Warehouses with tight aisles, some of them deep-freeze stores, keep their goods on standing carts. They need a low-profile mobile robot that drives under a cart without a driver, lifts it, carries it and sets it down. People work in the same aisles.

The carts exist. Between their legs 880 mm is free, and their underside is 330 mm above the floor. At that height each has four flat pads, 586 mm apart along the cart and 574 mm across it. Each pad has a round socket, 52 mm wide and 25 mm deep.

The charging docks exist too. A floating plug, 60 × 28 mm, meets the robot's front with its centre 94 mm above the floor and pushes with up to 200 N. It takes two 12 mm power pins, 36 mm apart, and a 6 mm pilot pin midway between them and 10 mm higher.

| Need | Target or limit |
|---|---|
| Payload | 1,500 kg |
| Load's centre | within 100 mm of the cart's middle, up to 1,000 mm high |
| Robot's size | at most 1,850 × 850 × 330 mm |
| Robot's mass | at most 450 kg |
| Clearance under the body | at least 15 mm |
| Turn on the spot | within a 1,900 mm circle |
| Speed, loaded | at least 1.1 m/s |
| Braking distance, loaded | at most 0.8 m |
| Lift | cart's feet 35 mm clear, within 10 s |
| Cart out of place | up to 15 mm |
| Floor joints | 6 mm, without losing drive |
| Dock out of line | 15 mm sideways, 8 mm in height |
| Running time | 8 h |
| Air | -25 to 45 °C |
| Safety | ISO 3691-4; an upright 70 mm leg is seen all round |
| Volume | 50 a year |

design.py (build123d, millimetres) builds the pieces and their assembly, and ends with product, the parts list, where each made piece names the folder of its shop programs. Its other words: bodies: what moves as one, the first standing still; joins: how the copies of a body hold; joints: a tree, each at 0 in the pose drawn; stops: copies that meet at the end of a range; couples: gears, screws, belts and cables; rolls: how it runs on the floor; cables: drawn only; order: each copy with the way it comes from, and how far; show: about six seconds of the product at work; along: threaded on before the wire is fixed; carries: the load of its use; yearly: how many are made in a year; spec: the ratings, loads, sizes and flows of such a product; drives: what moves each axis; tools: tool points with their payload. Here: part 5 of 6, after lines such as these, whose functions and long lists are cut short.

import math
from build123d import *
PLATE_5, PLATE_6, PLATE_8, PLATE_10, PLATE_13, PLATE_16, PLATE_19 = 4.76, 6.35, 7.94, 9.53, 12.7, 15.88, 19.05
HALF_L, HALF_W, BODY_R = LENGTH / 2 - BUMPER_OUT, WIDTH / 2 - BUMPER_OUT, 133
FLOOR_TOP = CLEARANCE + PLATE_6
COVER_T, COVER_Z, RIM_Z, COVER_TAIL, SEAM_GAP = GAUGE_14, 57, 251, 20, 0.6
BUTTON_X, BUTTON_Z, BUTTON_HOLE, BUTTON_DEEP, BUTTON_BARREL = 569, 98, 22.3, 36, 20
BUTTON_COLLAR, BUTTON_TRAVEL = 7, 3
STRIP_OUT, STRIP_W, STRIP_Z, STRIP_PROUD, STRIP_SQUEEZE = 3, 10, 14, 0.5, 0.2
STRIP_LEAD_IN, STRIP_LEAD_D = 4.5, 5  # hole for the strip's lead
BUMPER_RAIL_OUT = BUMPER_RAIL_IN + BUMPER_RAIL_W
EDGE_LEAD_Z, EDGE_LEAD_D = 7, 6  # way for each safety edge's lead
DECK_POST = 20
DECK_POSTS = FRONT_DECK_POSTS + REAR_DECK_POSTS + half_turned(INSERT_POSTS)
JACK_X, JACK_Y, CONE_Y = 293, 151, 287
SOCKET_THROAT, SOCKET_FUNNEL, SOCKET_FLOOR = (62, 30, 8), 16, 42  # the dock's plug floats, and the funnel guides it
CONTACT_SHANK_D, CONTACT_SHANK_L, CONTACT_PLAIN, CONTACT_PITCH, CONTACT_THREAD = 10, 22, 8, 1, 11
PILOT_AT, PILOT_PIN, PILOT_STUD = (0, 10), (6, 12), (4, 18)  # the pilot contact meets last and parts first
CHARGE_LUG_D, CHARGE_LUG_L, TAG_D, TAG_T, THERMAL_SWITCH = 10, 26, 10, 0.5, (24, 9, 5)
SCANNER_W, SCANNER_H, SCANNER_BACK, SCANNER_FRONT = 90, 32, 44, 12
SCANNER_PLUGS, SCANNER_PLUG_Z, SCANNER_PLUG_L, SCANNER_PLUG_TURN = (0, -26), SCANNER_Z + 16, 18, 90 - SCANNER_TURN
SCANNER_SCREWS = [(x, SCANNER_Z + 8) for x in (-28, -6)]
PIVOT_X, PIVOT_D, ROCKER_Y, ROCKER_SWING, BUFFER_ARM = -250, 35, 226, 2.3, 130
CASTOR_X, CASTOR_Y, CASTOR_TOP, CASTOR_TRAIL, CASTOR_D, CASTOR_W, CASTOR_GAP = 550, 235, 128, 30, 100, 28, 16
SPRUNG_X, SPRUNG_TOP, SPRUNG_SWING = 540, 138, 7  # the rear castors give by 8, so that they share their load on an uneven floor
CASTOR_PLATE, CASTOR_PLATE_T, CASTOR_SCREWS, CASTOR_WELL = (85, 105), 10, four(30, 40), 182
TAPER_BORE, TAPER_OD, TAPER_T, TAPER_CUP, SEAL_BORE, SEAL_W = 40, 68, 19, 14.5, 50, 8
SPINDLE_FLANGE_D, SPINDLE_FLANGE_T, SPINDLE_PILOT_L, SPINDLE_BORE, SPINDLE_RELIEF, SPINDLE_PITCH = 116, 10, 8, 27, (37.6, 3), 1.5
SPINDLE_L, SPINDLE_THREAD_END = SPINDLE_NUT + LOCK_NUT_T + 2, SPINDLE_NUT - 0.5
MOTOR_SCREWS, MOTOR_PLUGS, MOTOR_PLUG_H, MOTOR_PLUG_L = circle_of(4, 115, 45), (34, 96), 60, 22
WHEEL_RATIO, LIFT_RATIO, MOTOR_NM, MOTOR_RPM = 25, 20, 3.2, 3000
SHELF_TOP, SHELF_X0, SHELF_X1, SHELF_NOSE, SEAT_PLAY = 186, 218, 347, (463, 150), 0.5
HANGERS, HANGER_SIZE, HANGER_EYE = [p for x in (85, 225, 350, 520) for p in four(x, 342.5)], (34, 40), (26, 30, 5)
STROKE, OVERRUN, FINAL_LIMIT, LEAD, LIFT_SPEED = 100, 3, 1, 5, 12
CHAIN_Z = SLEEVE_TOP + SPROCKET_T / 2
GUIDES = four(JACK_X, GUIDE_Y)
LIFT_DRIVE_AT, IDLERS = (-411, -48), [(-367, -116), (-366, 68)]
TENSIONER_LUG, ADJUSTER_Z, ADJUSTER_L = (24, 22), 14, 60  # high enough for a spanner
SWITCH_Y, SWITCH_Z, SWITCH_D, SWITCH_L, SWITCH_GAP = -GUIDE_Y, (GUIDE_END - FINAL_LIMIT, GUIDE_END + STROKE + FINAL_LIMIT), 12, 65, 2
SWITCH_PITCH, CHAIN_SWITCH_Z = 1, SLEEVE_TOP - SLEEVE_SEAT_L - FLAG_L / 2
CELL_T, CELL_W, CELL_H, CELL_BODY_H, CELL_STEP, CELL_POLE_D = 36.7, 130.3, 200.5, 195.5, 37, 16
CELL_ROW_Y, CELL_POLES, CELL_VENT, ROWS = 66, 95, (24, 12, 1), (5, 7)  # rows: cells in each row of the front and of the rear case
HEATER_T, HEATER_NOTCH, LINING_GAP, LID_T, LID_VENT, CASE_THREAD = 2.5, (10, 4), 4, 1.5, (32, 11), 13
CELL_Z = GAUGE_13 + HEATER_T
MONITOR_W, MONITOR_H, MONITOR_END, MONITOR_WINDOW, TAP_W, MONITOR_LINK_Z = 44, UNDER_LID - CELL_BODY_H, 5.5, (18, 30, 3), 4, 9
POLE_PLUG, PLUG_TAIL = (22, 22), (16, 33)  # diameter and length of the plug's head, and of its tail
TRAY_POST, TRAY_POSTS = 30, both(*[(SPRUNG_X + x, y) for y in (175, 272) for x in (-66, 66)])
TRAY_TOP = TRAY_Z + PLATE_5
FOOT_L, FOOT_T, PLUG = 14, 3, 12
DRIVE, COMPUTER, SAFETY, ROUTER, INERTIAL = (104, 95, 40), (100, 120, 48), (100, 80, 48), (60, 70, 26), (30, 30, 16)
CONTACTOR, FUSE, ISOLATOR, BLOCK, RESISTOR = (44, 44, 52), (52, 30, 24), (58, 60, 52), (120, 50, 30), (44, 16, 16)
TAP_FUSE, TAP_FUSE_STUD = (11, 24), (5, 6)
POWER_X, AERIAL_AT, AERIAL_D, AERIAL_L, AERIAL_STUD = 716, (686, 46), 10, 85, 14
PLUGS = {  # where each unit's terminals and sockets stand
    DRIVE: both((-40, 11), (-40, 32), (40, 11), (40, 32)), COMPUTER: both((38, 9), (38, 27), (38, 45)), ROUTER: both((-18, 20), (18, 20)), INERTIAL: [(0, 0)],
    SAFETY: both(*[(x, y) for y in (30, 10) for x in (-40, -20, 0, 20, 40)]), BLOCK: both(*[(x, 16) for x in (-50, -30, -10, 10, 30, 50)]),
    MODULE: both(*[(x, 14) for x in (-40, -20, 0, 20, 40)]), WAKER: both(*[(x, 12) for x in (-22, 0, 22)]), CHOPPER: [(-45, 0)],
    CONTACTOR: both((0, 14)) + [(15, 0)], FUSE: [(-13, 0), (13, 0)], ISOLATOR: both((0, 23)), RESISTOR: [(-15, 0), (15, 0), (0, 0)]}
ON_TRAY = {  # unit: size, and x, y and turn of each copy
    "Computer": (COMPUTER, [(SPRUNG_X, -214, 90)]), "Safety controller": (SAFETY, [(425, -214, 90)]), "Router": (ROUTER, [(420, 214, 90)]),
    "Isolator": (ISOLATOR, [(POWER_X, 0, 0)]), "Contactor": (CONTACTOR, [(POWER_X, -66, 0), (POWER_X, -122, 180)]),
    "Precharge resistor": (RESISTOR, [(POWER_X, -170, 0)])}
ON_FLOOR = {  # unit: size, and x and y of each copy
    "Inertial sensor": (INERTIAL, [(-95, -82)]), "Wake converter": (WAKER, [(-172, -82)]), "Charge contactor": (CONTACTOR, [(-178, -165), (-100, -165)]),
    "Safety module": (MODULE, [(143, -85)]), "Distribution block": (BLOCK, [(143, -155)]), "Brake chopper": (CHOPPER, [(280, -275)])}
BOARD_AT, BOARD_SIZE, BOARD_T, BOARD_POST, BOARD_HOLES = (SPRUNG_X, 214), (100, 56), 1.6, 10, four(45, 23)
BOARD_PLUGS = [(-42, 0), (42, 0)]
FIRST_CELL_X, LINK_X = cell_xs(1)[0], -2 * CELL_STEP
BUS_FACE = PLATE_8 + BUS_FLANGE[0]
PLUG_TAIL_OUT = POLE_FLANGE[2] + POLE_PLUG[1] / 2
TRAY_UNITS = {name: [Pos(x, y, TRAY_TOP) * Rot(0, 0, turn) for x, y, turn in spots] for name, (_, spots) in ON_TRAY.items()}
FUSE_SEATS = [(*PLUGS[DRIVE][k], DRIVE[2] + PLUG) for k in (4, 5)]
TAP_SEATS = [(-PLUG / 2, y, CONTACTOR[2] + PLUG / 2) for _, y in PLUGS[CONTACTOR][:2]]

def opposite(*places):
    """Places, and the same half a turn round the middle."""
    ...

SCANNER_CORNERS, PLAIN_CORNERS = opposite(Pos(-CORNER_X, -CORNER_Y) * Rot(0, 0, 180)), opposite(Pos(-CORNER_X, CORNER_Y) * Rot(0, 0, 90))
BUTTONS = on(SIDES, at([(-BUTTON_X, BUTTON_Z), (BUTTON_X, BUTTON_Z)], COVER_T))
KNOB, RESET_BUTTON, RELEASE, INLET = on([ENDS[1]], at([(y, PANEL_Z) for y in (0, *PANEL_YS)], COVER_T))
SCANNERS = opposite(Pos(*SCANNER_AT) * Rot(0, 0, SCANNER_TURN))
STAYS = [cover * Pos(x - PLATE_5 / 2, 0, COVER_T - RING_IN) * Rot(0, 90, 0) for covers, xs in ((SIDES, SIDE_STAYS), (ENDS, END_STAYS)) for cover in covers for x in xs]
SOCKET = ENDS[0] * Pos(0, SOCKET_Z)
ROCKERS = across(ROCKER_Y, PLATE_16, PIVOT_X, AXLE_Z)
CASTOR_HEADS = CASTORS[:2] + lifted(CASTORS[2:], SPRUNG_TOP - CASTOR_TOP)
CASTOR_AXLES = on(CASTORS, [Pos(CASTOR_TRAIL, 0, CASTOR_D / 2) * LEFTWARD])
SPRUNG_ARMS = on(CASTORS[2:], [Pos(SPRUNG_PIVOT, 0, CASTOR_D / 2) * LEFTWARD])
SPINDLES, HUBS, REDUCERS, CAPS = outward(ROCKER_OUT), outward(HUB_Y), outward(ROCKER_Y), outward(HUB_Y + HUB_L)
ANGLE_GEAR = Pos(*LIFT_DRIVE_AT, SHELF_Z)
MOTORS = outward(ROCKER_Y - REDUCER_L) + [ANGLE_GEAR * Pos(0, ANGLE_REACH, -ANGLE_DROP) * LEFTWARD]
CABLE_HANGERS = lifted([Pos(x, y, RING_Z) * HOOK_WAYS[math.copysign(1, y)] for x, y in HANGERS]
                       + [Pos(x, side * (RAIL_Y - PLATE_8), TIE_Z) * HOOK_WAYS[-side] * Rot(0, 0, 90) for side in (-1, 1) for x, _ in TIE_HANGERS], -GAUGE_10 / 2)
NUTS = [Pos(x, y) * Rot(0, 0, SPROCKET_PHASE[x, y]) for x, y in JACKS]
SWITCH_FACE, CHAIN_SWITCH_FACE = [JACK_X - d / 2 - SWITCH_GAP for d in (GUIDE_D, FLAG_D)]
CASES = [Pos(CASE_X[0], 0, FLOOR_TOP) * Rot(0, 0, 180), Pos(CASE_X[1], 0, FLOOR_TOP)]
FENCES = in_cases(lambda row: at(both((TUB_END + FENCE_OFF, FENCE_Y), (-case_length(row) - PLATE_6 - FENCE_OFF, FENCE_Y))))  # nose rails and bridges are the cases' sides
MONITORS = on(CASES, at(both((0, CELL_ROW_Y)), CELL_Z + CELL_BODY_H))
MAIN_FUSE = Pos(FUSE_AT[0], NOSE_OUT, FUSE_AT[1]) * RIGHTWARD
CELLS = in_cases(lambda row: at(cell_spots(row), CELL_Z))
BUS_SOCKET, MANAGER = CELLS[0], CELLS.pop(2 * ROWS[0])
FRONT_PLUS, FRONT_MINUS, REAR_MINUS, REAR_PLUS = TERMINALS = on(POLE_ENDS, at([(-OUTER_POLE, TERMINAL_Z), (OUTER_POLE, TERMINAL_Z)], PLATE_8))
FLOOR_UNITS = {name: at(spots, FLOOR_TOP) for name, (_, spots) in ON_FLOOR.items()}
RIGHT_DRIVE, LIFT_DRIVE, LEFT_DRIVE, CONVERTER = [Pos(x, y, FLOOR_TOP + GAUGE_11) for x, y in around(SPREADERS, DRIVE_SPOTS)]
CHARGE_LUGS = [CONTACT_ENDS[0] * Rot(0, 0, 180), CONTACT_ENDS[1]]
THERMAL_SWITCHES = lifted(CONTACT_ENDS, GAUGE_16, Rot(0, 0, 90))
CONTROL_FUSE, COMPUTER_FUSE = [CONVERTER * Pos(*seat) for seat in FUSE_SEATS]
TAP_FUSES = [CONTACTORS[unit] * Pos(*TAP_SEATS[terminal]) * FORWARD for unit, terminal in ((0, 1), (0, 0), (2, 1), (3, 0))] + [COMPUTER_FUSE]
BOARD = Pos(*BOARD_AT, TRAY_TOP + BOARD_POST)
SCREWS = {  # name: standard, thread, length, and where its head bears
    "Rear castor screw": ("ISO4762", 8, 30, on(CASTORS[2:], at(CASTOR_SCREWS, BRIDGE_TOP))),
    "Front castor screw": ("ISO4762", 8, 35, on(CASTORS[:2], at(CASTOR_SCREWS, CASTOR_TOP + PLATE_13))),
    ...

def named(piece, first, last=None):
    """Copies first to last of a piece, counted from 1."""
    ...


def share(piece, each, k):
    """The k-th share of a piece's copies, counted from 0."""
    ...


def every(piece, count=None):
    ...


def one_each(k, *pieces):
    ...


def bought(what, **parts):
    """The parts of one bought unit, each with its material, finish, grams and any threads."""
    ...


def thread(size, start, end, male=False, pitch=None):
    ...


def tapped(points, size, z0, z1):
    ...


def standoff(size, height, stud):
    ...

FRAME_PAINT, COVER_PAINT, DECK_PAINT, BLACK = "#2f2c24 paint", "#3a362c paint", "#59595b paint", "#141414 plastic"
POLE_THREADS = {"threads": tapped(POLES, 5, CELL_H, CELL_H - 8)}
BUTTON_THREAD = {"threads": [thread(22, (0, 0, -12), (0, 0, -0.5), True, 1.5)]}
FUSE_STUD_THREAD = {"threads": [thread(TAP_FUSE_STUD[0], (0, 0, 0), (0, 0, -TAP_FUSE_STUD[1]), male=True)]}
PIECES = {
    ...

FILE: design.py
    **bought("self-adhesive rubber edge angle for 6 mm plate, cut to 225", Rail_liner=("rubber EPDM", "black rubber", 4)),
    **bought("self-adhesive rubber foot 20 x 5", Hold_pad=("rubber", "black rubber", 1.5)),
    **bought("aluminium round spacer M4 x 5, plain, outside 8", Bar_spacer=("aluminium", "aluminium", 0.5)),
    **bought("self-adhesive insulating sheet for prismatic cells, 130 x 195 x 0.3", Cell_separator=("FR4", "#d8c860 plastic", 14)),
    **bought("cell monitor for 5 cells, with fused ring taps and two thermistors, on an isolated bus", Short_cell_monitor=("PC", BLACK, 55)),
    **bought("cell monitor for 7 cells, with fused ring taps and two thermistors, on an isolated bus", Cell_monitor=("PC", BLACK, 75)),
    **bought("LiFePO4 prismatic cell 3.2 V 105 Ah", Cell=("aluminium", "#2a62b8 plastic", 1980, POLE_THREADS)),
    **bought("battery manager 23S 150 A with cell protection, monitor bus and heater outputs, housed to order", Battery_manager=("aluminium", "#b02020 paint", 900, POLE_THREADS)),
    **bought("silicone heater mat 72 V 85 W on a sponge backing, with thermostat and thermal fuse", Short_heater_mat=("silicone", "#c8501e plastic", 110)),
    **bought("silicone heater mat 72 V 115 W on a sponge backing, with thermostat and thermal fuse", Heater_mat=("silicone", "#c8501e plastic", 150)),
    **bought("touch-safe battery pole socket 150 A, keyed plus, with busbar tongue", Plus_socket=("PA6", "#e07010 plastic", 30)),
    **bought("touch-safe battery pole socket 150 A, keyed minus, with busbar tongue", Minus_socket=("PA6", BLACK, 30)),
    **bought("touch-safe right-angle battery plug 150 A, keyed plus, latching, for 25 mm2", Plus_plug=("PA6", "#e07010 plastic", 35)),
    **bought("touch-safe right-angle battery plug 150 A, keyed minus, latching, for 25 mm2", Minus_plug=("PA6", BLACK, 35)),
    **bought("keyed panel socket, 8 poles, 125 V 5 A", Bus_socket=("PA6", "grey plastic", 12)),
    **bought("terminal fuse 5 A 125 V DC, 10 kA, in an insulated holder on an M5 stud", Tap_fuse=("PA6", "#e07010 plastic", 8, FUSE_STUD_THREAD)),
    **bought("terminal fuse 7.5 A 125 V DC, 10 kA, in an insulated holder on an M5 stud", Control_fuse=("PA6", "#7a4a1e plastic", 8, FUSE_STUD_THREAD)),
    **bought("thermal switch 90 C, opens when hot, insulated, on an M5 ring tag", Thermal_switch=("PA6", "white plastic", 3)),
    **bought("cable lug 16 mm2 M5 with insulated barrel", Charge_lug=("copper", "tin", 8)),
    **bought("servo drive 72 V 20 A, 50 A peak, CANopen, safe torque off, brake output with release input, encoder output", Servo_drive=("aluminium", "#23508c paint", 650)),
    **bought("isolated DC converter 72 V to 24 V 360 W, with a second input through a diode",
             Converter=("aluminium", "aluminium", 750, {"threads": [thread(TAP_FUSE_STUD[0], (x, y, z), (x, y, z - TAP_FUSE_STUD[1] - 2)) for x, y, z in FUSE_SEATS]})),
    **bought("isolated DC converter 72 V to 24 V 100 W, with enable input and power-good contact", Wake_converter=("aluminium", "aluminium", 160)),
    **bought("brake chopper, 88 V threshold, with 3.3 ohm resistor, 2.3 kW peak and 150 W lasting", Brake_chopper=("aluminium", "aluminium", 650)),
    **bought("safety module 24 V, PL d, with two encoder inputs", Safety_module=("PC", "#e6c014 plastic", 220)),
    **bought("inertial sensor, CANopen, 24 V", Inertial_sensor=("aluminium", "#d06a10 paint", 60)),
    **bought("fanless computer 24 V 30 W", Computer=("aluminium", "#303034 paint", 950)),
    **bought("safety controller 24 V, PL d", Safety_controller=("PC", "#e6c014 plastic", 350)),
    **bought("wireless router with Ethernet switch 24 V 6 W", Router=("aluminium", "#6e7276 paint", 250)),
    **bought("rod aerial 2.4 and 5 GHz on an M6 stud", Aerial=("ABS", BLACK, 20, {"threads": [thread(6, (0, 0, 0), (0, 0, -AERIAL_STUD), male=True)]})),
    **bought("battery isolator switch 96 V 200 A with terminal covers, extension shaft and knob", Isolator=("PA6", "grey plastic", 280), Isolator_knob=("steel", "#c0281e plastic", 70)),
    **bought("fuse 125 A 125 V DC in its holder", Fuse=("PA6", BLACK, 110)),
    **bought("precharge resistor 100 ohm 50 W with relay", Precharge_resistor=("aluminium", "gold", 50)),
    **bought("DC contactor 150 A, coil 24 V, with mirror contact and terminal covers",
             Contactor=("PA6", BLACK, 220, {"threads": [thread(TAP_FUSE_STUD[0], (x, y, z), (x + TAP_FUSE_STUD[1] + 2, y, z)) for x, y, z in TAP_SEATS]})),
    **bought("three-pole distribution block 125 A, with ways fused at 4 x 40 A, 80 A, 10 A and 5 A", Distribution_block=("PA6", "grey plastic", 240)),
    **bought("safety laser scanner 275 degrees, 24 V 4 W, with range data on Ethernet", Scanner_hood=("PC", "#18181c plastic", 120), Scanner_cap=("PC", "#8c8c88 plastic", 30),
             Scanner_body=("aluminium", "#1c1c1e paint", 520, {"threads": [thread(5, (x, side * SCANNER_W / 2, z), (x, side * (SCANNER_W / 2 - 9), z)) for x, z in SCANNER_SCREWS for side in (-1, 1)]})),
    **bought("low-profile emergency stop switch for a 22 mm hole, 40 mm mushroom, 2 NC", Stop_button_head=("PA6", "#d8201c plastic", 14),
             Stop_button_body=("PA6", BLACK, 30, BUTTON_THREAD)),
    **bought("lit push button for a 22 mm hole, 24 V, 1 NO", Reset_button=("PA6", "#1e5ac8 plastic", 30, BUTTON_THREAD)),
    **bought("flush key switch for a 22 mm hole, 24 V 4 A, 2 NO + 1 NC, key free when off", Release_switch=("PA6", BLACK, 43, BUTTON_THREAD), Release_lock=("zinc alloy", "chrome", 20)),
    **bought("two-pole inlet for a 22 mm hole, 24 V 7 A", Service_inlet=("PA6", BLACK, 25, BUTTON_THREAD)),
    **bought("spring-loaded pilot contact 6 mm on an M4 stud", Pilot_contact=("brass", "gold", 4, {"threads": [thread(PILOT_STUD[0], (0, 0, 0), (0, 0, -PILOT_STUD[1]), male=True)]})),
    **bought("fixing ring M22 x 1.5", Button_ring=("PA6", "grey plastic", 4, {"threads": [thread(22, (0, 0, -COVER_T - 6), (0, 0, -COVER_T), pitch=1.5)]})),
    **bought("RGB LED light strip 24 V 40 W in a silicone diffuser", Light_strip=("silicone", "#8cff96 plastic", 600)),
    **bought("pressure-sensitive safety edge, 8.2 kohm, self-adhesive", Safety_edge=("rubber EPDM", "#3c3c3e plastic", 400)),
    **bought("male-female hexagon standoff M6 x 30 + 10", Tray_post=("brass", "nickel", 20, standoff(6, TRAY_POST, 10))),
    **bought("male-female hexagon standoff M4 x 20 + 8", Deck_post=("brass", "nickel", 7, standoff(4, DECK_POST, 8))),
    **bought("male-female hexagon standoff M3 x 10 + 6", Board_post=("brass", "nickel", 2, standoff(3, BOARD_POST, 6))),
    "Socket insert": {"bought": "INSERT M3x6"},
    **{name: {"bought": f"{standard} M{size}x{length}"} for name, (standard, size, length, _) in SCREWS.items()},
}
PIECES["Spindle"]["threads"] = [thread(TAPER_BORE, (0, 0, SPINDLE_THREAD_END), (0, 0, SPINDLE_L), True, SPINDLE_PITCH)]
PIECES["Charging contact"]["threads"] = [thread(CONTACT_SHANK_D, (0, 0, -CONTACT_PLAIN), (0, 0, -CONTACT_SHANK_L), True, CONTACT_PITCH)]
PIECES["Tensioner lug"]["threads"] = tapped([(0, ADJUSTER_Z)], 6, PLATE_8, 0)
for name in ("Cover screw", "Socket screw", "Cone screw", "Deck screw", "Deck bar screw"):
    PIECES[name]["finish"] = "blackened steel"

HANDS, QUARTERS = ("left", "right"), ("front left", "front right", "rear left", "rear right")
SKIRTS = ["Left skirt-1", "Right skirt-1"]
MOTOR_PARTS = ("Motor housing", "Motor stator", "Motor brake", "Motor encoder")
X, Y, Z = Vector(1, 0, 0), Vector(0, 1, 0), Vector(0, 0, 1)
BODIES, JOINTS, COUPLES, STOPS, DRIVES = {"frame": []}, [], [], [], []


def hinge(name, on_body, members, place, axis, **more):
    BODIES[name] = members
    JOINTS.append({"name": name, "type": "hinge", "on": on_body, "moves": name, "at": list(place.position), "axis": list(axis), **more})


for k, hand in enumerate(HANDS):
    rocker, wheel = f"{hand} rocker", f"{hand} wheel"
    hinge(rocker, "frame", one_each(k, "Rocker arm", "Rocker boss", "Castor pad", "Inner bush", "Outer bush", "Castor plate", "Spindle", "Tab washer", "Lock nut", "Reducer housing", *MOTOR_PARTS)
          + share("Taper cone", 2, k) + share("Front castor screw", 4, k) + share("Castor nut", 4, k) + share("Spindle screw", 6, k) + share("Reducer screw", 6, k) + share("Motor screw", 4, k),
          ROCKERS[k], Y, range=[-ROCKER_SWING, ROCKER_SWING], holds_by="load")  # the floor sets it, under wheel and castor
    hinge(wheel, rocker, one_each(k, "Hub", "Tyre band", "Tyre", "Hub seal", "Drive cap", "Reducer output") + share("Taper cup", 2, k) + share("Hub screw", 6, k), HUBS[k], Y)
    hinge(f"{hand} rotor", rocker, one_each(k, "Motor rotor", "Reducer input", "Input set screw"), MOTORS[k], Y)
    COUPLES.append({"follows": f"{hand} rotor", "drive": wheel, "ratio": WHEEL_RATIO, "between": one_each(k, "Reducer input", "Reducer output"), "unit": True})
    STOPS += [{"joint": rocker, "at": way * ROCKER_SWING, "between": [f"Rocker arm-{k + 1}", f"Buffer-{k + 2 + way}"]} for way in (-1, 1)]
    DRIVES.append({"joint": wheel, "by": one_each(k, "Motor stator", "Motor rotor"), "rated": 0.9 * MOTOR_NM * WHEEL_RATIO, "peak": 200, "speed": 6 * MOTOR_RPM / WHEEL_RATIO, "brake": True})
for k, hand in enumerate(HANDS):
    front, rear, sprung = QUARTERS[k], QUARTERS[k + 2], one_each(k, "Sprung castor arm", "Sprung castor fork")
    hinge(f"{front} swivel", f"{hand} rocker", one_each(k, "Castor fork"), CASTOR_HEADS[k] * Pos(0, 0, CASTOR_TOP - CASTOR_PLATE_T), Z)
    hinge(f"{front} castor", f"{front} swivel", one_each(k, "Castor wheels"), CASTOR_AXLES[k], Y)
    hinge(f"{rear} swivel", "frame", sprung[1:], CASTOR_HEADS[k + 2] * Pos(0, 0, CASTOR_TOP - CASTOR_PLATE_T), Z)
    hinge(f"{rear} arm", f"{rear} swivel", sprung[:1], SPRUNG_ARMS[k], -Y, range=[0, SPRUNG_SWING], holds_by=sprung)  # the castor's own spring holds it
    hinge(f"{rear} castor", f"{rear} arm", one_each(k, "Sprung castor wheels"), CASTOR_AXLES[k + 2], Y)
    STOPS += [{"joint": f"{rear} arm", "at": end, "between": sprung} for end in (0, SPRUNG_SWING)]

BODIES["lift"] = (["Lift plate-1", "Skirt flange-1", *SKIRTS] + every("Yoke", 2) + every("Lift beam", 2)
                  + [c for piece in ("Cone", "Ear guard", "Lift screw", "Ball washer", "Cone seat", "Torque arm", "Arm washer", "Stop washer", "Guide post") for c in every(piece, 4)]
                  + [c for piece in ("Stop screw", "Lift screw bolt", "Guide post bolt", "Yoke screw", "Skirt screw", "Cone screw") for c in every(piece)])
JOINTS.append({"name": "lift", "type": "slide", "on": "frame", "moves": "lift", "at": [*GUIDES[0], SHELF_TOP], "axis": list(Z), "range": [-OVERRUN, STROKE + OVERRUN]})
STOPS += [{"joint": "lift", "at": -OVERRUN, "between": ["Yoke-1", "Guide bush-1"]}, {"joint": "lift", "at": STROKE + OVERRUN, "between": ["Stop washer-1", "Lift nut-1"]}]
for k, quarter in enumerate(QUARTERS):
    hinge(f"{quarter} nut", "frame", one_each(k, "Nut sleeve", "Thrust balls", "Thrust runner", "Radial inner ring", "Circlip", "Nut sprocket", "Lift nut") + share("Nut screw", 6, k), NUTS[k] * Pos(0, 0, SHELF_TOP), Z)
    COUPLES.append({"follows": f"{quarter} nut", "drive": "lift", "ratio": -360 / LEAD, "between": one_each(k, "Lift nut", "Lift screw"), "unit": True})
hinge("lift sprocket", "frame", one_each(0, "Drive sprocket", "Lift reducer output", "Sprocket set screw", "Sprocket spacer", "End washer", "Sprocket end screw"), ANGLE_GEAR, Z)
hinge("lift rotor", "frame", ["Motor rotor-3", "Lift reducer input-1", "Input set screw-3"], MOTORS[2], Y)
COUPLES += [{"follows": "lift sprocket", "drive": f"{quarter} nut", "between": ["Drive sprocket-1", f"Nut sprocket-{k + 1}"], "belt": "Chain-1"} for k, quarter in enumerate(QUARTERS)]
COUPLES.append({"follows": "lift rotor", "drive": "lift sprocket", "ratio": LIFT_RATIO, "between": ["Lift reducer input-1", "Lift reducer output-1"], "unit": True})
for k, hand in enumerate(HANDS):
    hinge(f"{hand} idler", "frame", one_each(k, "Idler"), Pos(*IDLERS[k], CHAIN_Z), Z)
    COUPLES.append({"follows": f"{hand} idler", "drive": "lift sprocket", "between": [f"Idler-{k + 1}", "Drive sprocket-1"], "belt": "Chain-1", "crossed": True})
hinge("isolator", "frame", ["Isolator knob-1"], KNOB, X, range=[0, 90], holds_by=["Isolator knob-1", "Isolator-1"])
hinge("brake release", "frame", ["Release lock-1"], RELEASE, X, range=[0, 90], holds_by=["Release lock-1", "Release switch-1"])
for k, button in enumerate(BUTTONS):
    BODIES[f"stop button {k + 1}"] = one_each(k, "Stop button head")
    JOINTS.append({"name": f"stop button {k + 1}", "type": "slide", "on": "frame", "moves": f"stop button {k + 1}", "at": list(button.position), "axis": list(-button.z_axis.direction),
                   "range": [0, BUTTON_TRAVEL], "holds_by": one_each(k, "Stop button head", "Stop button body")})
# The lift's drive limits its current: to 24 kN upward (30 for a second), of the 29 that the motor could give for long, and to 3 kN downward.
# Under a load it may take three times that current downward, as the screws don't run down by themselves. It runs only while the scanners' fields are clear
DRIVES.append({"joint": "lift", "by": ["Motor stator-3", "Motor rotor-3"], "rated": 24000, "peak": 30000, "speed": LIFT_SPEED, "brake": True})


def joined(how, base, *others):
    return [[other, base, how] for other in others]


def pairs(how, count, first, second):
    return [[a, b, how] for a, b in zip(every(first, count), every(second, count))]


def of_case(k, piece, count=1):
    """The copies of a piece that the front case has in a short form."""
    return every(piece if k else f"Short {piece.lower()}", count)


def per_cell(piece, k, each, fewer=0):
    """A case's share of a piece, of which it has so many for each cell and so many fewer in all."""
    counts = [2 * row * each - fewer for row in ROWS]
    return named(piece, 1 + sum(counts[:k]), sum(counts[:k + 1]))


def on_tie(piece, k):
    return named(piece, len(HANGERS) + 2 * k + 1, len(HANGERS) + 2 * k + 2)


DUCT_BRACKETS = ((1, 4, 5, 6), (2, 3, 7, 8))
JOINS = [  # all welds are MAG, those on aluminium TIG; brackets have no bead on the face that a cover lies on
    *joined("weld", "Floor-1", *every("Front rail", 2), *every("Rear rail", 2), *every("Cross member", 4), *every("Castor bridge", 2), *every("Lower bracket", 8), *every("Cover stay", len(STAYS))),
    *joined("weld", "Floor-1", *every("Nose rail", 2), "Socket plate-1", *every("Battery fence", len(FENCES)), *every("Rocker stop", 4), *every("Post", 4), *every("Hoist post", 4)),
    *[j for k in range(2) for j in joined("weld", f"Rail knee-{k + 1}", f"Rear rail-{k + 1}", f"Castor bridge-{k + 1}")],
    *[[f"Hoist post-{k + 1}", wall, "weld"] for k, wall in enumerate(every("Nose rail", 2) + every("Castor bridge", 2))],
    *[j for k in range(2) for j in joined("weld", f"Nose rail-{k + 1}", "Cross member-4", "Front shelf-1", "Socket plate-1")],
    *[j for k in range(2) for j in joined("weld", f"Front rail-{k + 1}", f"Rocker stop-{k + 1}", f"Rocker stop-{k + 3}")], ["Tensioner lug-1", "Front shelf-1", "weld"],
    *[j for k in range(2) for j in joined("weld", f"Yoke-{k + 1}", *every("Lift beam", 2))],
    *[j for k in range(2) for j in joined("weld", f"Front rail-{k + 1}", *named("Cross member", 3, 4), "Front shelf-1")],
    *[j for k in range(2) for j in joined("weld", f"Rear rail-{k + 1}", *named("Cross member", 1, 2), "Rear shelf-1", f"Castor bridge-{k + 1}")],
    *joined("weld", "Rear shelf-1", *named("Cross member", 1, 2)), *joined("weld", "Front shelf-1", *named("Cross member", 3, 4)),
    *[j for k in range(2) for j in joined("weld", f"Duct plate-{2 * k + 1}", *[f"Lower bracket-{n}" for n in DUCT_BRACKETS[k]])],
    *joined("weld", "Duct plate-1", *every("Nose rail", 2)),
    *[j for k in range(2) for j in joined("weld", f"Duct wall-{k + 1}", *share("Duct plate", 2, k))],
    *joined("weld", "Top frame-1", *every("Upper bracket", 8), *every("Middle bracket", 2), *every("Cable hanger", len(HANGERS))),
    *[j for k in range(2) for j in joined("weld", f"Rail tie-{k + 1}", *on_tie("Cable hanger", k))],
    *pairs("weld", 2, "Rocker boss", "Rocker arm"), *pairs("weld", 2, "Castor pad", "Rocker arm"),
    *joined("weld", "Skirt flange-1", *SKIRTS, *every("Ear guard", 4)), *[[f"Ear guard-{k + 1}", SKIRTS[k % 2], "weld"] for k in range(4)],
    *joined("press", "Front shelf-1", *named("Chain keeper", 1, 4)), *joined("press", "Rear shelf-1", *named("Chain keeper", 5, 6)),
    *[j for k, end in enumerate(("Front", "Rear")) for j in joined("glue", f"{end} deck-1", *share("Hold pad", 4, k))],
    *[j for k in range(2) for j in joined("weld", *of_case(k, "Battery tub"), f"Pole end-{k + 1}", *share("Clamp bar", 2, k))],
    *pairs("press", 2, "Inner bush", "Rocker boss"), *pairs("press", 2, "Outer bush", "Rocker boss"),
    *pairs("press", 2, "Tyre band", "Hub"), *pairs("press", 2, "Hub seal", "Hub"),
    *[j for k in range(2) for j in joined("press", f"Hub-{k + 1}", *share("Taper cup", 2, k))],
    *pairs("glue", 4, "Radial outer ring", "Jack housing"),  # retaining compound
    *pairs("press", 4, "Thrust runner", "Nut sleeve"), *pairs("press", 4, "Radial inner ring", "Nut sleeve"),
    *[j for k in range(2) for j in joined("glue", *of_case(k, "Battery tub"), *of_case(k, "Heater mat"), *of_case(k, "Side pad", 2))], *pairs("glue", 2, "End pad", "Clamp plate"),
    *[j for k in range(2) for j in joined("glue", f"Pole end-{k + 1}", *per_cell("Cell separator", k, 1)[:2])],
    *pairs("snap", 2, "Plus plug", "Plus socket"), *pairs("snap", 2, "Minus plug", "Minus socket"),
    *joined("press", "Charging socket-1", *every("Socket insert", 2)),  # they are melted in
    *joined("press", "Light strip-1", *every("Corner rim", 4)),  # the grooves of the straight lengths squeeze it too
    *pairs("glue", 2, "Safety edge", "Bumper rail"), *pairs("glue", len(CABLE_HANGERS), "Hanger liner", "Cable hanger"),
    *pairs("glue", 2, "Rail liner", "Rear rail"), *[[f"Nose liner-{k + 1}", f"Nose rail-{k % 2 + 1}", "glue"] for k in range(4)],
    *[j for k in range(4) for j in joined("glue", f"Cross member-{k + 1}", *share("Window liner", 2, k))],
]


def put(names, way=Z, travel=320):
    return [{"put": [names] if isinstance(names, str) else list(names), "from": [round(v, 6) for v in way], "travel": travel}]


def in_turn(names, way=Z, travel=320):
    return [step for name in names for step in put(name, way, travel)]


def driven(screw, names=None):
    """Screws go in along their own axes."""
    _, _, length, places = SCREWS[screw]
    ways = {}
    for name in names or every(screw):
        ways.setdefault(tuple(round(v, 6) for v in places[int(name.rpartition("-")[2]) - 1].z_axis.direction), []).append(name)
    return [step for way, some in ways.items() for step in put(some, way, length + 5)]


def group(name, first, *steps):
    return [{"group": name, "steps": [{"put": [first] if isinstance(first, str) else first}, *[step for some in steps for step in some]]}]


def castor_steps(k):
    nuts = share("Castor nut", 4, k)
    unit = one_each(k, "Castor plate", "Castor fork", "Castor wheels") if k < 2 else one_each(k - 2, *[f"Sprung castor {part}" for part in ("plate", "fork", "arm", "wheels")])
    return put(unit, -Z, 150) + put(nuts[::2], -Y, 25) + put(nuts[1::2], Y, 25)


def rocker_steps(k):
    out, n = (-Y, Y)[k], k + 1
    return [
        *group(f"wheel {n}", f"Hub-{n}", put(one_each(k, "Tyre band", "Tyre"), out, 90), put([f"Taper cup-{2 * n - 1}", f"Taper cone-{2 * n - 1}"], -out, 50),
               put(f"Hub seal-{n}", -out, 20), put([f"Taper cup-{2 * n}", f"Taper cone-{2 * n}"], out, 60)),
        *group(f"rocker {n}", f"Rocker arm-{n}", put(f"Rocker boss-{n}", out, 110), put(f"Castor pad-{n}", -Z, 100), put(f"Inner bush-{n}", -out, 40), put(f"Outer bush-{n}", out, 40),
               castor_steps(k), driven("Front castor screw", share("Front castor screw", 4, k)),
               put(f"Spindle-{n}", out, 100), driven("Spindle screw", share("Spindle screw", 6, k)),
               put(one_each(k, "Reducer housing", "Reducer output", "Reducer input"), -out, 160), driven("Reducer screw", share("Reducer screw", 6, k)),
               put(f"@wheel {n}", out, 120), put(f"Tab washer-{n}", out, 50), put(f"Lock nut-{n}", out, 50), put(f"Drive cap-{n}", out, 40), driven("Hub screw", share("Hub screw", 6, k)),
               put(one_each(k, *MOTOR_PARTS, "Motor rotor"), -out, 60), driven("Motor screw", share("Motor screw", 4, k)), put(f"Input set screw-{n}", Z, 50)),
        *put(f"@rocker {n}")]


def jack_steps(k):
    n = k + 1
    return [
        *group(f"jack {n}", f"Jack housing-{n}", put(one_each(k, "Thrust seat", "Thrust balls", "Thrust runner"), Z, 30), put(f"Nut sleeve-{n}", Z, 80),
               put(one_each(k, "Radial outer ring", "Radial inner ring"), -Z, 40), put(f"Circlip-{n}", -Z, 30)),
        *put(f"@jack {n}"), *driven("Housing screw", share("Housing screw", 4, k)), *put(f"Nut sprocket-{n}"),
        *group(f"screw {n}", one_each(k, "Lift screw", "Lift nut"), put(f"Stop washer-{n}", -Z, 20), driven("Stop screw", named("Stop screw", n))),
        *put(f"@screw {n}"), *driven("Nut screw", share("Nut screw", 6, k))]


def battery_steps(k):
    """The cells go in loose, the clamp plate draws them up, and the lid is shut on the bench; the plugs come once the case stands in the frame."""
    n, out, cells = k + 1, (-X, X)[k], named("Cell", 1, 2 * ROWS[0]) if k == 0 else ["Battery manager-1"] + named("Cell", 2 * ROWS[0] + 1, len(CELLS))
    stack = [name for pair in zip(per_cell("Cell separator", k, 1), cells) for name in pair]
    return [
        *group(f"clamp {n}", f"Clamp plate-{n}", put(f"End pad-{n}", out, 20)),
        *group(f"battery {n}", of_case(k, "Battery tub"), put([f"Pole end-{n}", *share("Clamp bar", 2, k)]), put(of_case(k, "Heater mat")), put(of_case(k, "Side pad", 2)), put(of_case(k, "Cell divider")),
               in_turn(stack), put(f"@clamp {n}", -out, 30), driven("Clamp screw", share("Clamp screw", 8, k)),
               put(per_cell("Busbar", k, 1, 1) + one_each(k, "Plus socket", "Minus socket") + ["Bus socket-1"] * (k == 0), Z, 40), driven("Terminal screw", share("Terminal screw", 4, k)),
               put(of_case(k, "Cell monitor", 2), Z, 40), driven("Pole screw", per_cell("Pole screw", k, 2)), put(of_case(k, "Battery lid"), Z, 30), driven("Lid screw", share("Lid screw", 4, k))),
        *put(f"@battery {n}")]


def scanner_steps(k):
    out = SCANNERS[k].x_axis.direction
    return [*put(f"Scanner bracket-{k + 1}", out, 200), *driven("Scanner foot screw", share("Scanner foot screw", 2, k)),
            *put(one_each(k, "Scanner body", "Scanner hood", "Scanner cap"), out, 200),
            *[{"put": step["put"], "path": [[round(step["travel"] * v, 3) for v in step["from"]], [round(200 * v, 3) for v in out]]} for step in driven("Scanner screw", share("Scanner screw", 4, k))]]


def side_steps(k):
    out = (-Y, Y)[k]
    return [
        *group(f"side {k + 1}", f"Side cover-{k + 1}", *[put(one_each(n, "Stop button body", "Stop button head"), out, 45) + put(one_each(n, "Button ring"), -out, 45) for n in (2 * k, 2 * k + 1)]),
        *put(f"@side {k + 1}", out, 100)]


ORDER = [
    {"put": ["Floor-1"]}, *put(every("Castor bridge", 2)), *put(every("Front rail", 2) + every("Rear rail", 2)), *put(every("Cross member", 4)),
    *put(every("Nose rail", 2) + every("Rail knee", 2)), *put("Socket plate-1"),
    *put(every("Battery fence", len(FENCES))), *put(["Front shelf-1", "Rear shelf-1"]), *put("Tensioner lug-1"),
    *put(every("Lower bracket", 8) + every("Cover stay", len(STAYS)) + every("Rocker stop", 4) + every("Post", 4) + every("Hoist post", 4)),
    *[step for k in range(2) for step in group(f"duct {k + 1}", f"Duct plate-{2 * k + 1}", put(f"Duct wall-{k + 1}"), put(f"Duct plate-{2 * k + 2}")) + put(f"@duct {k + 1}")],
    *put(named("Window liner", 1, 4), -X, 15), *put(named("Window liner", 5, 8), X, 15),
    *[step for k, out in enumerate((-Y, Y)) for step in put(every("Nose liner", 4)[k::2], out, 10) + put(f"Rail liner-{k + 1}", -out, 15)],
    *group("contacts", "Contact carrier-1", put(every("Charging contact", 2) + ["Pilot contact-1"], -X, 40), put(every("Contact washer", 2), X, 20), put(every("Disc spring", 2), X, 20),
           put(every("Contact nut", 2) + ["Pilot nut-1"], X, 20)),
    *put("@contacts", -X, 100), *driven("Carrier screw"),
    *[{"put": every(piece, 2), "path": [[80, 0, 0], [0, 0, 320]]} for piece in ("Charge lug", "Thermal switch", "Contact screw")],
    *put(every("Chain keeper", 6)), *put(every("Buffer", 4)), *castor_steps(2), *castor_steps(3), *driven("Rear castor screw"),
    *put(every("Lift switch", 2), -X, 80), *put(named("Switch nut", 1, 2), -X, 30), {"put": named("Switch nut", 3, 4), "path": [[60, 0, 0], [0, 0, 320]]},
    *group("lift gearmotor", ["Lift reducer housing-1", "Lift reducer output-1", "Lift reducer input-1"], put(one_each(2, *MOTOR_PARTS, "Motor rotor"), Y, 60), driven("Motor screw", share("Motor screw", 4, 2)),
           put("Input set screw-3", Z, 50)),
    {"put": ["@lift gearmotor"], "path": [[-130, 0, 0], [0, 0, 320]]}, *put(every("Gearmotor washer", 4), Z, 20), *driven("Gearmotor screw"),
    *in_turn(["Sprocket spacer-1", "Drive sprocket-1", "End washer-1"]), *driven("Sprocket end screw"), *driven("Sprocket set screw"),
    *rocker_steps(0), *rocker_steps(1), *put("Pivot axle-1", -Y, 720), {"put": ["Axle lock screw-1"], "path": [[30, 0, 0], [0, 0, 320]]},
    *put("Pivot cap-1", -Y, 90), *put("Pivot cap-2", Y, 90), *driven("Pivot screw"),
    *put("Fuse-1"), *driven("Fuse screw"), *[step for n in (3, 4) for step in group(f"contactor {n}", f"Contactor-{n}", put(f"Tap fuse-{n}", -X, 10)) + put(f"@contactor {n}")],
    *put(every("Heat spreader", 2)), *put(every("Servo drive", 3)
                                          + one_each(0, "Converter", "Inertial sensor", "Distribution block", "Wake converter", "Safety module", "Brake chopper")),
    *driven("Drive screw"), *driven("Foot screw"), *put(["Control fuse-1", "Tap fuse-5"]),
    *put("Chain switch-1", -X, 80), *put("Chain switch nut-1", -X, 30), {"put": ["Chain switch nut-2"], "path": [[60, 0, 0], [0, 0, 320]]},
    *[step for k, inward in enumerate((Y, -Y))
      for step in group(f"tie {k + 1}", f"Rail tie-{k + 1}", put(on_tie("Cable hanger", k), inward, 20), put(on_tie("Hanger liner", k), (-X, X)[k], 15)) + put(f"@tie {k + 1}")],
    *driven("Tie screw"), *put(share("Tie nut", 4, 0), -Y, 18), *put(share("Tie nut", 4, 1), Y, 18), *put(every("Chain guide", 2)), *driven("Chain guide screw"),
    *put(every("Guide bush", 4)), *driven("Guide screw"), *[step for k in range(4) for step in jack_steps(k)],
    *put(["Idler post-1", "Tensioner slide-1"]), *put(named("Tensioner washer", 1, 2)), *driven("Slide screw"),
    *group("adjuster", "Chain adjuster-1", put("Adjuster nut-1", X, 25)), *put("@adjuster", -X, 20), *put("Tensioner post-1"),
    *[step for k in range(2) for step in put(one_each(k, "Idler", "Idler race"))], *put("Tensioner washer-3"), *driven("Idler screw"), *driven("Tensioner screw"),
    # The lift frame comes down on the bushes, and its posts are tightened there. Each screw is turned to take its arm, each nut is run up to bear, and then the chain is closed
    *put(every("Ball washer", 4)), *put(every("Cone seat", 4)),
    *group("lift frame", "Yoke-1", put(every("Lift beam", 2), X, 60), put("Yoke-2", Z, 30), put(every("Guide post", 4), -Z, 30), driven("Guide post bolt")), *put("@lift frame"),
    *put(every("Torque arm", 4)), *put(every("Arm washer", 4)), *driven("Lift screw bolt"), {"put": ["Chain-1"], "in_place": "opened"},
    *battery_steps(0), *battery_steps(1), *put(every("Tray post", 8)),
    *group("tray", "Tray-1", put([c for name, places in TRAY_UNITS.items() for c in every(name, len(places))] + ["Isolator knob-1"]), driven("Unit screw"), put(named("Tap fuse", 1, 2), -X, 10),
           put("Aerial-1"), put("Aerial nut-1", -Z, 20), put(every("Board post", 4)), put("Light board-1"), driven("Board screw")),
    *put("@tray"), *driven("Tray screw"), *scanner_steps(0), *scanner_steps(1),
    *group("top", "Top frame-1", put(every("Upper bracket", 8) + every("Middle bracket", 2) + every("Cable hanger", len(HANGERS)), -Z),
           put(every("Hanger liner", len(HANGERS))[::2], X, 15), put(every("Hanger liner", len(HANGERS))[1::2], -X, 15),
           put(every("Corner rim", 4)), put(every("Side rim", 2) + every("End rim", 2)), driven("Rim screw"), put(every("Deck post", len(DECK_POSTS)))),
    *put("@top"), *driven("Post screw"), *driven("Hoist screw"), *put(one_each(0, "Plus plug", "Minus plug"), -X, 15), *put(one_each(1, "Plus plug", "Minus plug"), X, 15),
    *group("lift plate", "Skirt flange-1", put(SKIRTS, -Z, 30), put(every("Ear guard", 4), -Z, 130), put("Lift plate-1", Z, 30), driven("Skirt screw")),
    *put("@lift plate"), *driven("Yoke screw"), *put(every("Cone", 4), Z, 30), *driven("Cone screw"), *side_steps(0), *side_steps(1),
    *group("socket", "Charging socket-1", put(every("Socket insert", 2), -X, 20)),
    *put("@socket", -X, 100), *driven("Socket bolt"), *put("Front cover-1", -X, 100), *driven("Socket screw"), *put("Upper front cover-1", -X, 100),
    *group("rear", "Switch cover-1", put(["Reset button-1", "Service inlet-1"], X, 45), put(["Release switch-1", "Release lock-1"], X, 45), put(named("Button ring", 5, 7), -X, 45)),
    *put("@rear", X, 100), *put("Rear cover-1", X, 100),
    *[step for pieces, places in ((("Upper corner", "Lower corner"), PLAIN_CORNERS), (("Upper scanner corner", "Lower scanner corner"), SCANNER_CORNERS))
      for k, place in enumerate(places) for step in put(one_each(k, *pieces), (place * Rot(0, 0, 45)).x_axis.direction, 200)],
    *driven("Cover screw"), *[step for n, way in ((1, -X), (2, X)) for step in group(f"bumper {n}", f"Bumper rail-{n}", put(f"Safety edge-{n}", -Z, 40)) + put(f"@bumper {n}", way, 1000)],
    *driven("Bumper screw"), *put("Light strip-1", Z, 60),
    *put(every("Bar spacer", 4)), *put(every("Deck bar", 2)),
    *[step for k, end in enumerate(("Front", "Rear")) for step in group(f"deck {k + 1}", f"{end} deck-1", put(share("Hold pad", 4, k), -Z, 10)) + put(f"@deck {k + 1}")],
    *put(every("Deck insert", 2)), *driven("Deck screw"), *driven("Deck bar screw"),
    *put("Hatch gasket-1"), *put("Hatch-1"), *driven("Hatch screw"),
]

# Cables. They are cold-rated, keep 10 from all that moves, and are tied at each liner, beside each plug and to self-adhesive mounts between.
# Each is made up on the bench and laid sideways into the open hangers; the four battery plugs are put on last, and pulled first
WAYS = {"+x": X, "-x": -X, "+y": Y, "-y": -Y, "+z": Z, "-z": -Z}
UNITS = {"Left drive": (DRIVE, LEFT_DRIVE), "Right drive": (DRIVE, RIGHT_DRIVE), "Lift drive": (DRIVE, LIFT_DRIVE), "Converter": (DRIVE, CONVERTER), "Fuse": (FUSE, MAIN_FUSE),
         **{name + (f" {k + 1}" if len(places) > 1 else ""): ({**ON_TRAY, **ON_FLOOR}[name][0], place) for name, places in {**TRAY_UNITS, **FLOOR_UNITS}.items() for k, place in enumerate(places)}}
RED, BLUE, ORANGE, GREEN, GREY, YELLOW = [f"{colour} plastic" for colour in ("#c0281e", "#1e3c96", "#e07010", "#2e8b3c", "#77777a", "#e6c014")]

def plug(unit, k, way):
    """Where a cable leaves a unit's k-th plug."""
    size, place = UNITS[unit]
    return (place * Pos(*PLUGS[size][k], size[2] + PLUG / 2)).position + WAYS[way] * PLUG / 2, WAYS[way]


def outlet(place, x=0, y=0, z=0, way=X):
    """Where a cable leaves a piece, in that piece's coordinates."""
    point = (place * Pos(x, y, z)).position
    return point, (place * Pos(Vector(x, y, z) + way)).position - point


def button_lead(k, way):
    return ([*BUTTONS, RESET_BUTTON, RELEASE, INLET][k] * Pos(0, 0, 6 - BUTTON_DEEP)).position + WAYS[way] * BUTTON_BARREL / 2, WAYS[way]


BATTERY_POLES = [outlet(terminal, y=-PLUG_TAIL[1], z=PLUG_TAIL_OUT, way=-Y) for terminal in TERMINALS]  # front plus, front minus, rear minus behind the manager, rear plus
CHARGE_POLES = [outlet(lug, CHARGE_LUG_L, z=CHARGE_LUG_D / 2 + 0.2) for lug in CHARGE_LUGS]
PILOT_LEAD = outlet(SOCKET, *PILOT_AT, -SOCKET_FLOOR - PILOT_STUD[1], -Z)
THERMAL_LEADS = [[outlet(switch, THERMAL_SWITCH[0], y, THERMAL_SWITCH[2] / 2) for y in (-2, 2)] for switch in THERMAL_SWITCHES]
FUSED_TAPS = [outlet(fuse, z=TAP_FUSE[1], way=Z) for fuse in TAP_FUSES + [CONTROL_FUSE]]
BUS_LEADS, MANAGER_LEADS = [[outlet(block, BUS_FACE - FIRST_CELL_X, y, CELL_BODY_H + MONITOR_H / 2) for y in (-14, -7, 0, 7, 14)] for block in (BUS_SOCKET, MANAGER)]
MONITOR_LINKS = [outlet(monitor, LINK_X, side * MONITOR_W / 2, MONITOR_LINK_Z, Y * side) for monitor, side in zip(MONITORS, (1, -1) * 2)]
HEATER_LEADS = [outlet(case, -LINING_GAP, z=CELL_Z - HEATER_T / 2) for case in CASES]
CHAIN_SWITCH_LEAD = (Vector(CHAIN_SWITCH_FACE - SWITCH_L, JACK_Y, CHAIN_SWITCH_Z), -X)
MOTOR_LEADS = [[outlet(motor, MOTOR_PLUG_L, MOTOR_PLUG_H, -z) for z in MOTOR_PLUGS] for motor in MOTORS]  # power with brake, and encoder
SCANNER_LEADS, SCANNER_DATA = [[outlet(scanner * Pos(-SCANNER_BACK, y, SCANNER_PLUG_Z) * Rot(0, 0, SCANNER_PLUG_TURN), SCANNER_PLUG_L) for scanner in SCANNERS] for y in SCANNER_PLUGS]
SWITCH_LEADS = [(Vector(SWITCH_FACE - SWITCH_L, SWITCH_Y, z), -X) for z in SWITCH_Z]
BOARD_LEADS = [outlet(BOARD, x, y, BOARD_T, Z) for x, y in BOARD_PLUGS]
AERIAL_LEAD = outlet(Pos(*AERIAL_AT, TRAY_TOP), y=AERIAL_D / 2, z=8, way=Y)
EDGE_LEADS = [outlet(half, -HALF_L - BUMPER_RAIL_OUT, z=EDGE_LEAD_Z) for half in opposite(Pos(0, 0, FLOOR_TOP))]
STRIP_LEAD = (Vector(HALF_L - STRIP_LEAD_IN, 0, RIM_Z + STRIP_Z), -Z)


def bend_radius(d):
    return 5 * math.ceil(3.3 * d / 5)


def cable(d, finish, start, end, moves):
    """A cable that is laid square. Each move names an axis and the coordinate that it runs to; without one, that of the cable's end. Two axes make a slope."""
    corners = [start[0]]
    for move in moves.split():
        goals = {part[0]: part[1:] for part in move.split(",")}
        corners.append(Vector(*[float(goals[axis] or last) if axis in goals else now for axis, now, last in zip("xyz", corners[-1], end[0])]))
    ways, points = [(b - a).normalized() for a, b in zip(corners, corners[1:])], [start]
    for corner, before, after in zip(corners[1:], ways, ways[1:]):
        points += [(p, way) for p, way in ((corner - before * bend_radius(d), before), (corner + after * bend_radius(d), after)) if (p - points[-1][0]).length > 1 and (p - end[0]).length > 1]
    return laid(d, finish, *[("frame", *point) for point in points], ("frame", end[0], -end[1]))


def motor_lead(d, finish, start, rocker, end):
    """An open arch, which follows the rocker."""
    return laid(d, finish, ("frame", *start), (rocker, end[0], -end[1]))


def laid(d, finish, *points):
    return {"d": d, "finish": finish, "through": [[body, [round(v, 2) for v in point], [round(v, 3) for v in way]] for body, point, way in points]}


# Rails
#   72 V, 125 A: 23 cells of 105 Ah; their manager cuts the minus pole, and the fuse stands at the plus pole; isolator (W1 to W4, W7, W8; 25 mm2).
#     Each case has a keyed, touch-safe plug on both poles, so its lid stays shut
#   72 V switched, 125 A: two contactors in series, the first bridged by the precharge resistor, to the distribution block (W5, W6).
#     The resistor's leads, 1.5 mm2 for 0.8 A, are each fused at 5 on the terminal (W9, W10).
#     The brake chopper lies on it, fused at 40 (W18): it takes the 1.5 kJ of a stop when full or cold cells take none
#   72 V charging, 55 A, fused at 80: a contactor in each pole (W11 to W14; 16 mm2). Both close only while the pilot contact is mated, so the bare socket is dead.
#     A thermal switch on each pin breaks the pilot loop at 90 C (W75, W76, W30)
#   24 V, 15 A: the converter, fed ahead of the contactors and fused at 10 (W25), for safety controller (W26) and computer (W27), which pass it on.
#     Each output's plus is fused on its terminal: at 7.5 for the safety controller's 4.2 A, and at 5 for the computer's 3.3 A.
#     The cores that pass 24 V on are at least 0.5 mm2 behind the first fuse, and 0.34 behind the second
#   24 V, 4 A, from the charger: the wake converter, on the socket's side of those contactors (W28 to W32). It closes them for a flat pack.
#     Its leads, 1.5 mm2 for 1.6 A, are each fused at 5 on the terminal
#   No rail is joined to the frame
# Loads and inputs
#   Left, right and lift motor, 16 A rated and 45 A peak: a servo drive each, fused at 40 and fed by W15 to W17 (2 x 6 mm2).
#     The wheels' phases are on W19 and W21 (4 x 2.5 mm2), and the lift's, which its drive limits to 14 A and 17 A peak, on W23 (4 x 1.5 mm2); all screened, 300 V, 90 C
#   Their brakes, 24 V 0.8 A: the brake output of that drive, on a 0.5 mm2 pair of the same cable. Their encoders: that drive, W20, W22, W24
#   The wheels' encoders go on to the safety module (W43, W44; its bus is W38), so that the scanners' fields follow speed and direction
#   Lift switches, the final limits 1 past each end of the stroke and 2 ahead of its stops: the safety module, W45, W46. The lower one zeroes the encoder
#   Chain switch: the safety module, W77. It counts the flags of the rear right nut's sleeve, two a turn, against the lift motor's encoder: one too many or too few stops the robot
#   Scanners (W47, W48), stop buttons (W51 to W54), safety edges (W55, W56) and reset button (W57): inputs of the safety controller
#   A stop is ramped by the drives at 1.2 m/s2, and in reverse at 0.9 from at most 1.1 m/s (SS1, W39 to W41). Then their torque goes off, the brakes close and both contactors open until the reset.
#     The load's centre lies within 100 of the middle and at most 1000 above the floor
#   Contactors, coils 24 V 0.2 A: each has its own output and mirror contact (W33 to W36), and the precharge relay its own output (W37)
#   Brake release: its key puts 24 V, the robot's own or the service inlet's, on the wheels' brakes, and holds the drives' torque off (W58 to W61)
#   Navigation: the scanners' ranges on Ethernet (W49, W50), and the inertial sensor on CAN (W42). Router: the computer, W62; its aerial, W64
#   Light strip, 24 V 1.7 A: three switches of the light board, W65, W66
#   Cell taps and thermistors: a monitor on each row, on the manager's isolated bus (W69 to W71). Heater mats, 72 V 1.2 and 1.6 A: the manager, fused at 5 (W68, W72 to W74)
CABLES = [
    cable(9, BLACK, BATTERY_POLES[3], BATTERY_POLES[1], "z168 y210 x580 y295 x500 x440,y348,z223 x-680 y280 x-750,y220,z170 y x z"),  # W1 link between the two cases
    cable(9, RED, BATTERY_POLES[0], plug("Fuse", 1, "-x"), "z y x"),  # W2 plus to the fuse
    cable(9, RED, plug("Fuse", 0, "+z"), plug("Isolator", 1, "+y"), "z234 y348 x530 x590,z x655 y285 x y"),  # W3 fuse to the isolator
    cable(9, RED, plug("Isolator", 0, "-y"), plug("Contactor 1", 1, "+y"), "y"),  # W4 isolator to the first contactor
    cable(9, RED, plug("Contactor 1", 0, "-y"), plug("Contactor 2", 0, "+y"), "y"),  # W5 first contactor to the second
    cable(9, RED, plug("Contactor 2", 1, "-y"), plug("Distribution block", 7, "+z"), "y-295 x425 z112 x y z"),  # W6 switched plus
    cable(9, BLUE, BATTERY_POLES[2], plug("Distribution block", 11, "+y"), "z168 y-185 x350 z y-100 x y"),  # W7 minus
    cable(9, RED, plug("Isolator", 0, "-x"), plug("Distribution block", 10, "+z"), "x645 z152 y-165 x350 y-105 x y z"),  # W8 unswitched plus
    cable(3, RED, FUSED_TAPS[0], plug("Precharge resistor", 1, "+y"), "x675 z y-150 x y"),  # W9 precharge in
    cable(3, RED, plug("Precharge resistor", 0, "-x"), FUSED_TAPS[1], "x670 y z x"),  # W10 precharge out
    cable(8, BLACK, CHARGE_POLES[0], plug("Charge contactor 1", 1, "+z"), "y74 x-692,z42 y-70 x-714,y-125,z80 y-185 x-640 x-595,y-158,z131 x-395 y-90 x y z"),  # W11 charging plus
    cable(8, RED, plug("Charge contactor 1", 0, "+z"), plug("Distribution block", 0, "+z"), "z180 x-35 x25,y x z"),  # W12 its contactor to the unswitched plus
    cable(8, BLACK, CHARGE_POLES[1], plug("Charge contactor 2", 0, "+z"), "y-185 x-645 x-605,y-158,z144 x-395 y-90 x y z"),  # W13 charging minus
    cable(8, BLUE, plug("Charge contactor 2", 1, "-x"), plug("Distribution block", 2, "+z"), "x-140 z180 x y-90 z112 y z"),  # W14 its contactor to the minus
    cable(10, BLACK, plug("Distribution block", 8, "+z"), plug("Left drive", 1, "+x"), "z160 y z x"),  # W15 left drive's supply
    cable(10, BLACK, plug("Distribution block", 1, "+z"), plug("Right drive", 7, "+y"), "z116 y177 z188 x y100 z y"),  # W16 right drive's supply
    cable(10, BLACK, plug("Distribution block", 9, "+z"), plug("Lift drive", 3, "+z"), "z132 x80 y-60 y10,z85 y170 z180 x-80 y95 x y z"),  # W17 lift drive's supply
    cable(8, BLACK, plug("Distribution block", 4, "+z"), plug("Brake chopper", 0, "+z"), "z124 y x z"),  # W18 brake chopper
    motor_lead(12, ORANGE, plug("Left drive", 6, "+z"), "left rocker", MOTOR_LEADS[0][0]),  # W19 left motor and brake
    motor_lead(6, GREEN, plug("Left drive", 4, "+z"), "left rocker", MOTOR_LEADS[0][1]),  # W20 left encoder
    motor_lead(12, ORANGE, plug("Right drive", 3, "+z"), "right rocker", MOTOR_LEADS[1][0]),  # W21 right motor and brake
    motor_lead(6, GREEN, plug("Right drive", 1, "+z"), "right rocker", MOTOR_LEADS[1][1]),  # W22 right encoder
    cable(9, ORANGE, plug("Lift drive", 2, "+z"), MOTOR_LEADS[2][0], "z124 x-350 z60 y-15 z y x"),  # W23 lift motor and brake
    cable(6, GREEN, plug("Lift drive", 0, "+z"), MOTOR_LEADS[2][1], "z128 x-240 x-280,y x-320 x-360,z x"),  # W24 lift encoder
    cable(6, BLACK, plug("Distribution block", 3, "+z"), plug("Converter", 2, "-y"), "z100 y-50 x,y-10 y30 y70,z y"),  # W25 converter's supply
    cable(6, BLACK, FUSED_TAPS[5], plug("Safety controller", 10, "-y"), "z136 x103 y80 y30,z120 y-140 x145 y-230 x y-290 z y"),  # W26 24 V to the safety controller
    cable(6, BLACK, FUSED_TAPS[4], plug("Computer", 3, "-y"), "z136 x235,y105 y60 y0,z85 y-200 x310 y-240 z156 x y-290 z y"),  # W27 24 V to the computer
    cable(3, RED, FUSED_TAPS[2], plug("Wake converter", 0, "-x"), "x-220 z y x"),  # W28 socket's plus to the wake converter
    cable(3, BLUE, FUSED_TAPS[3], plug("Wake converter", 4, "+z"), "x y z"),  # W29 socket's minus to the wake converter
    cable(2.5, GREY, THERMAL_LEADS[1][0], plug("Wake converter", 1, "+z"), "z60 x-690 z106 x-713 y-176 x-690 z156 x-645 y-152 x-400 y-90 x y z"),  # W30 pilot loop to the wake converter
    cable(5, BLACK, plug("Wake converter", 5, "+x"), plug("Converter", 3, "+z"), "x-85 y z188 x z"),  # W31 24 V from the charger
    cable(3, YELLOW, plug("Wake converter", 2, "-y"), plug("Safety module", 3, "-y"), "y-135 z186 y-177 x85 z y-88 x y"),  # W32 charger is mated
    cable(4, GREY, plug("Safety module", 2, "-y"), plug("Charge contactor 1", 2, "+z"), "y-177 z194 x-100 x-130,y x z"),  # W33 coil and mirror contact of the first charging contactor
    cable(4, GREY, plug("Safety module", 1, "+z"), plug("Charge contactor 2", 2, "+z"), "z112 y z184 x-55 z132 x z"),  # W34 the same of the second
    cable(4, GREY, plug("Safety controller", 6, "+z"), plug("Contactor 1", 2, "-y"), "z260 x610 z204 x z y"),  # W35 coil and mirror contact of the first main contactor
    cable(4, GREY, plug("Safety controller", 4, "+x"), plug("Contactor 2", 2, "-y"), "x485 z268 y-170 x600 z x y"),  # W36 the same of the second
    cable(3, GREY, plug("Safety controller", 14, "+z"), plug("Precharge resistor", 2, "-y"), "z252 y-190 x605 z x y"),  # W37 precharge relay
    cable(6, YELLOW, plug("Safety controller", 1, "-y"), plug("Safety module", 6, "-y"), "y-290 z112 y-230 x y-190 y-150,z y"),  # W38 safety bus, CAN and 24 V to the safety module
    cable(6, GREY, plug("Safety module", 9, "+y"), plug("Left drive", 5, "+z"), "y-45 z144 y z"),  # W39 CAN, logic supply, ramped stop and safe torque off
    cable(6, GREY, plug("Left drive", 0, "-x"), plug("Right drive", 5, "+x"), "x70 y180 z178 x-75 z y x"),  # W40 the same, on to the right drive
    cable(6, GREY, plug("Right drive", 4, "-x"), plug("Lift drive", 6, "-x"), "x-130 y x"),  # W41 the same, on to the lift drive
    cable(5, GREY, plug("Lift drive", 4, "-x"), plug("Inertial sensor", 0, "+z"), "x-140 y x z"),  # W42 CAN and 24 V, on to the inertial sensor
    cable(5, GREEN, plug("Left drive", 2, "+x"), plug("Safety module", 4, "+z"), "x z128 y z"),  # W43 left encoder, looped through
    cable(5, GREEN, plug("Right drive", 2, "-x"), plug("Safety module", 0, "-y"), "x-210 y-180 z190 x z y"),  # W44 right encoder, looped through
    cable(4, BLACK, plug("Safety module", 7, "+z"), SWITCH_LEADS[0], "z104 x198 z y x"),  # W45 lower lift switch
    cable(4, BLACK, plug("Safety module", 8, "+z"), SWITCH_LEADS[1], "z y x"),  # W46 upper lift switch
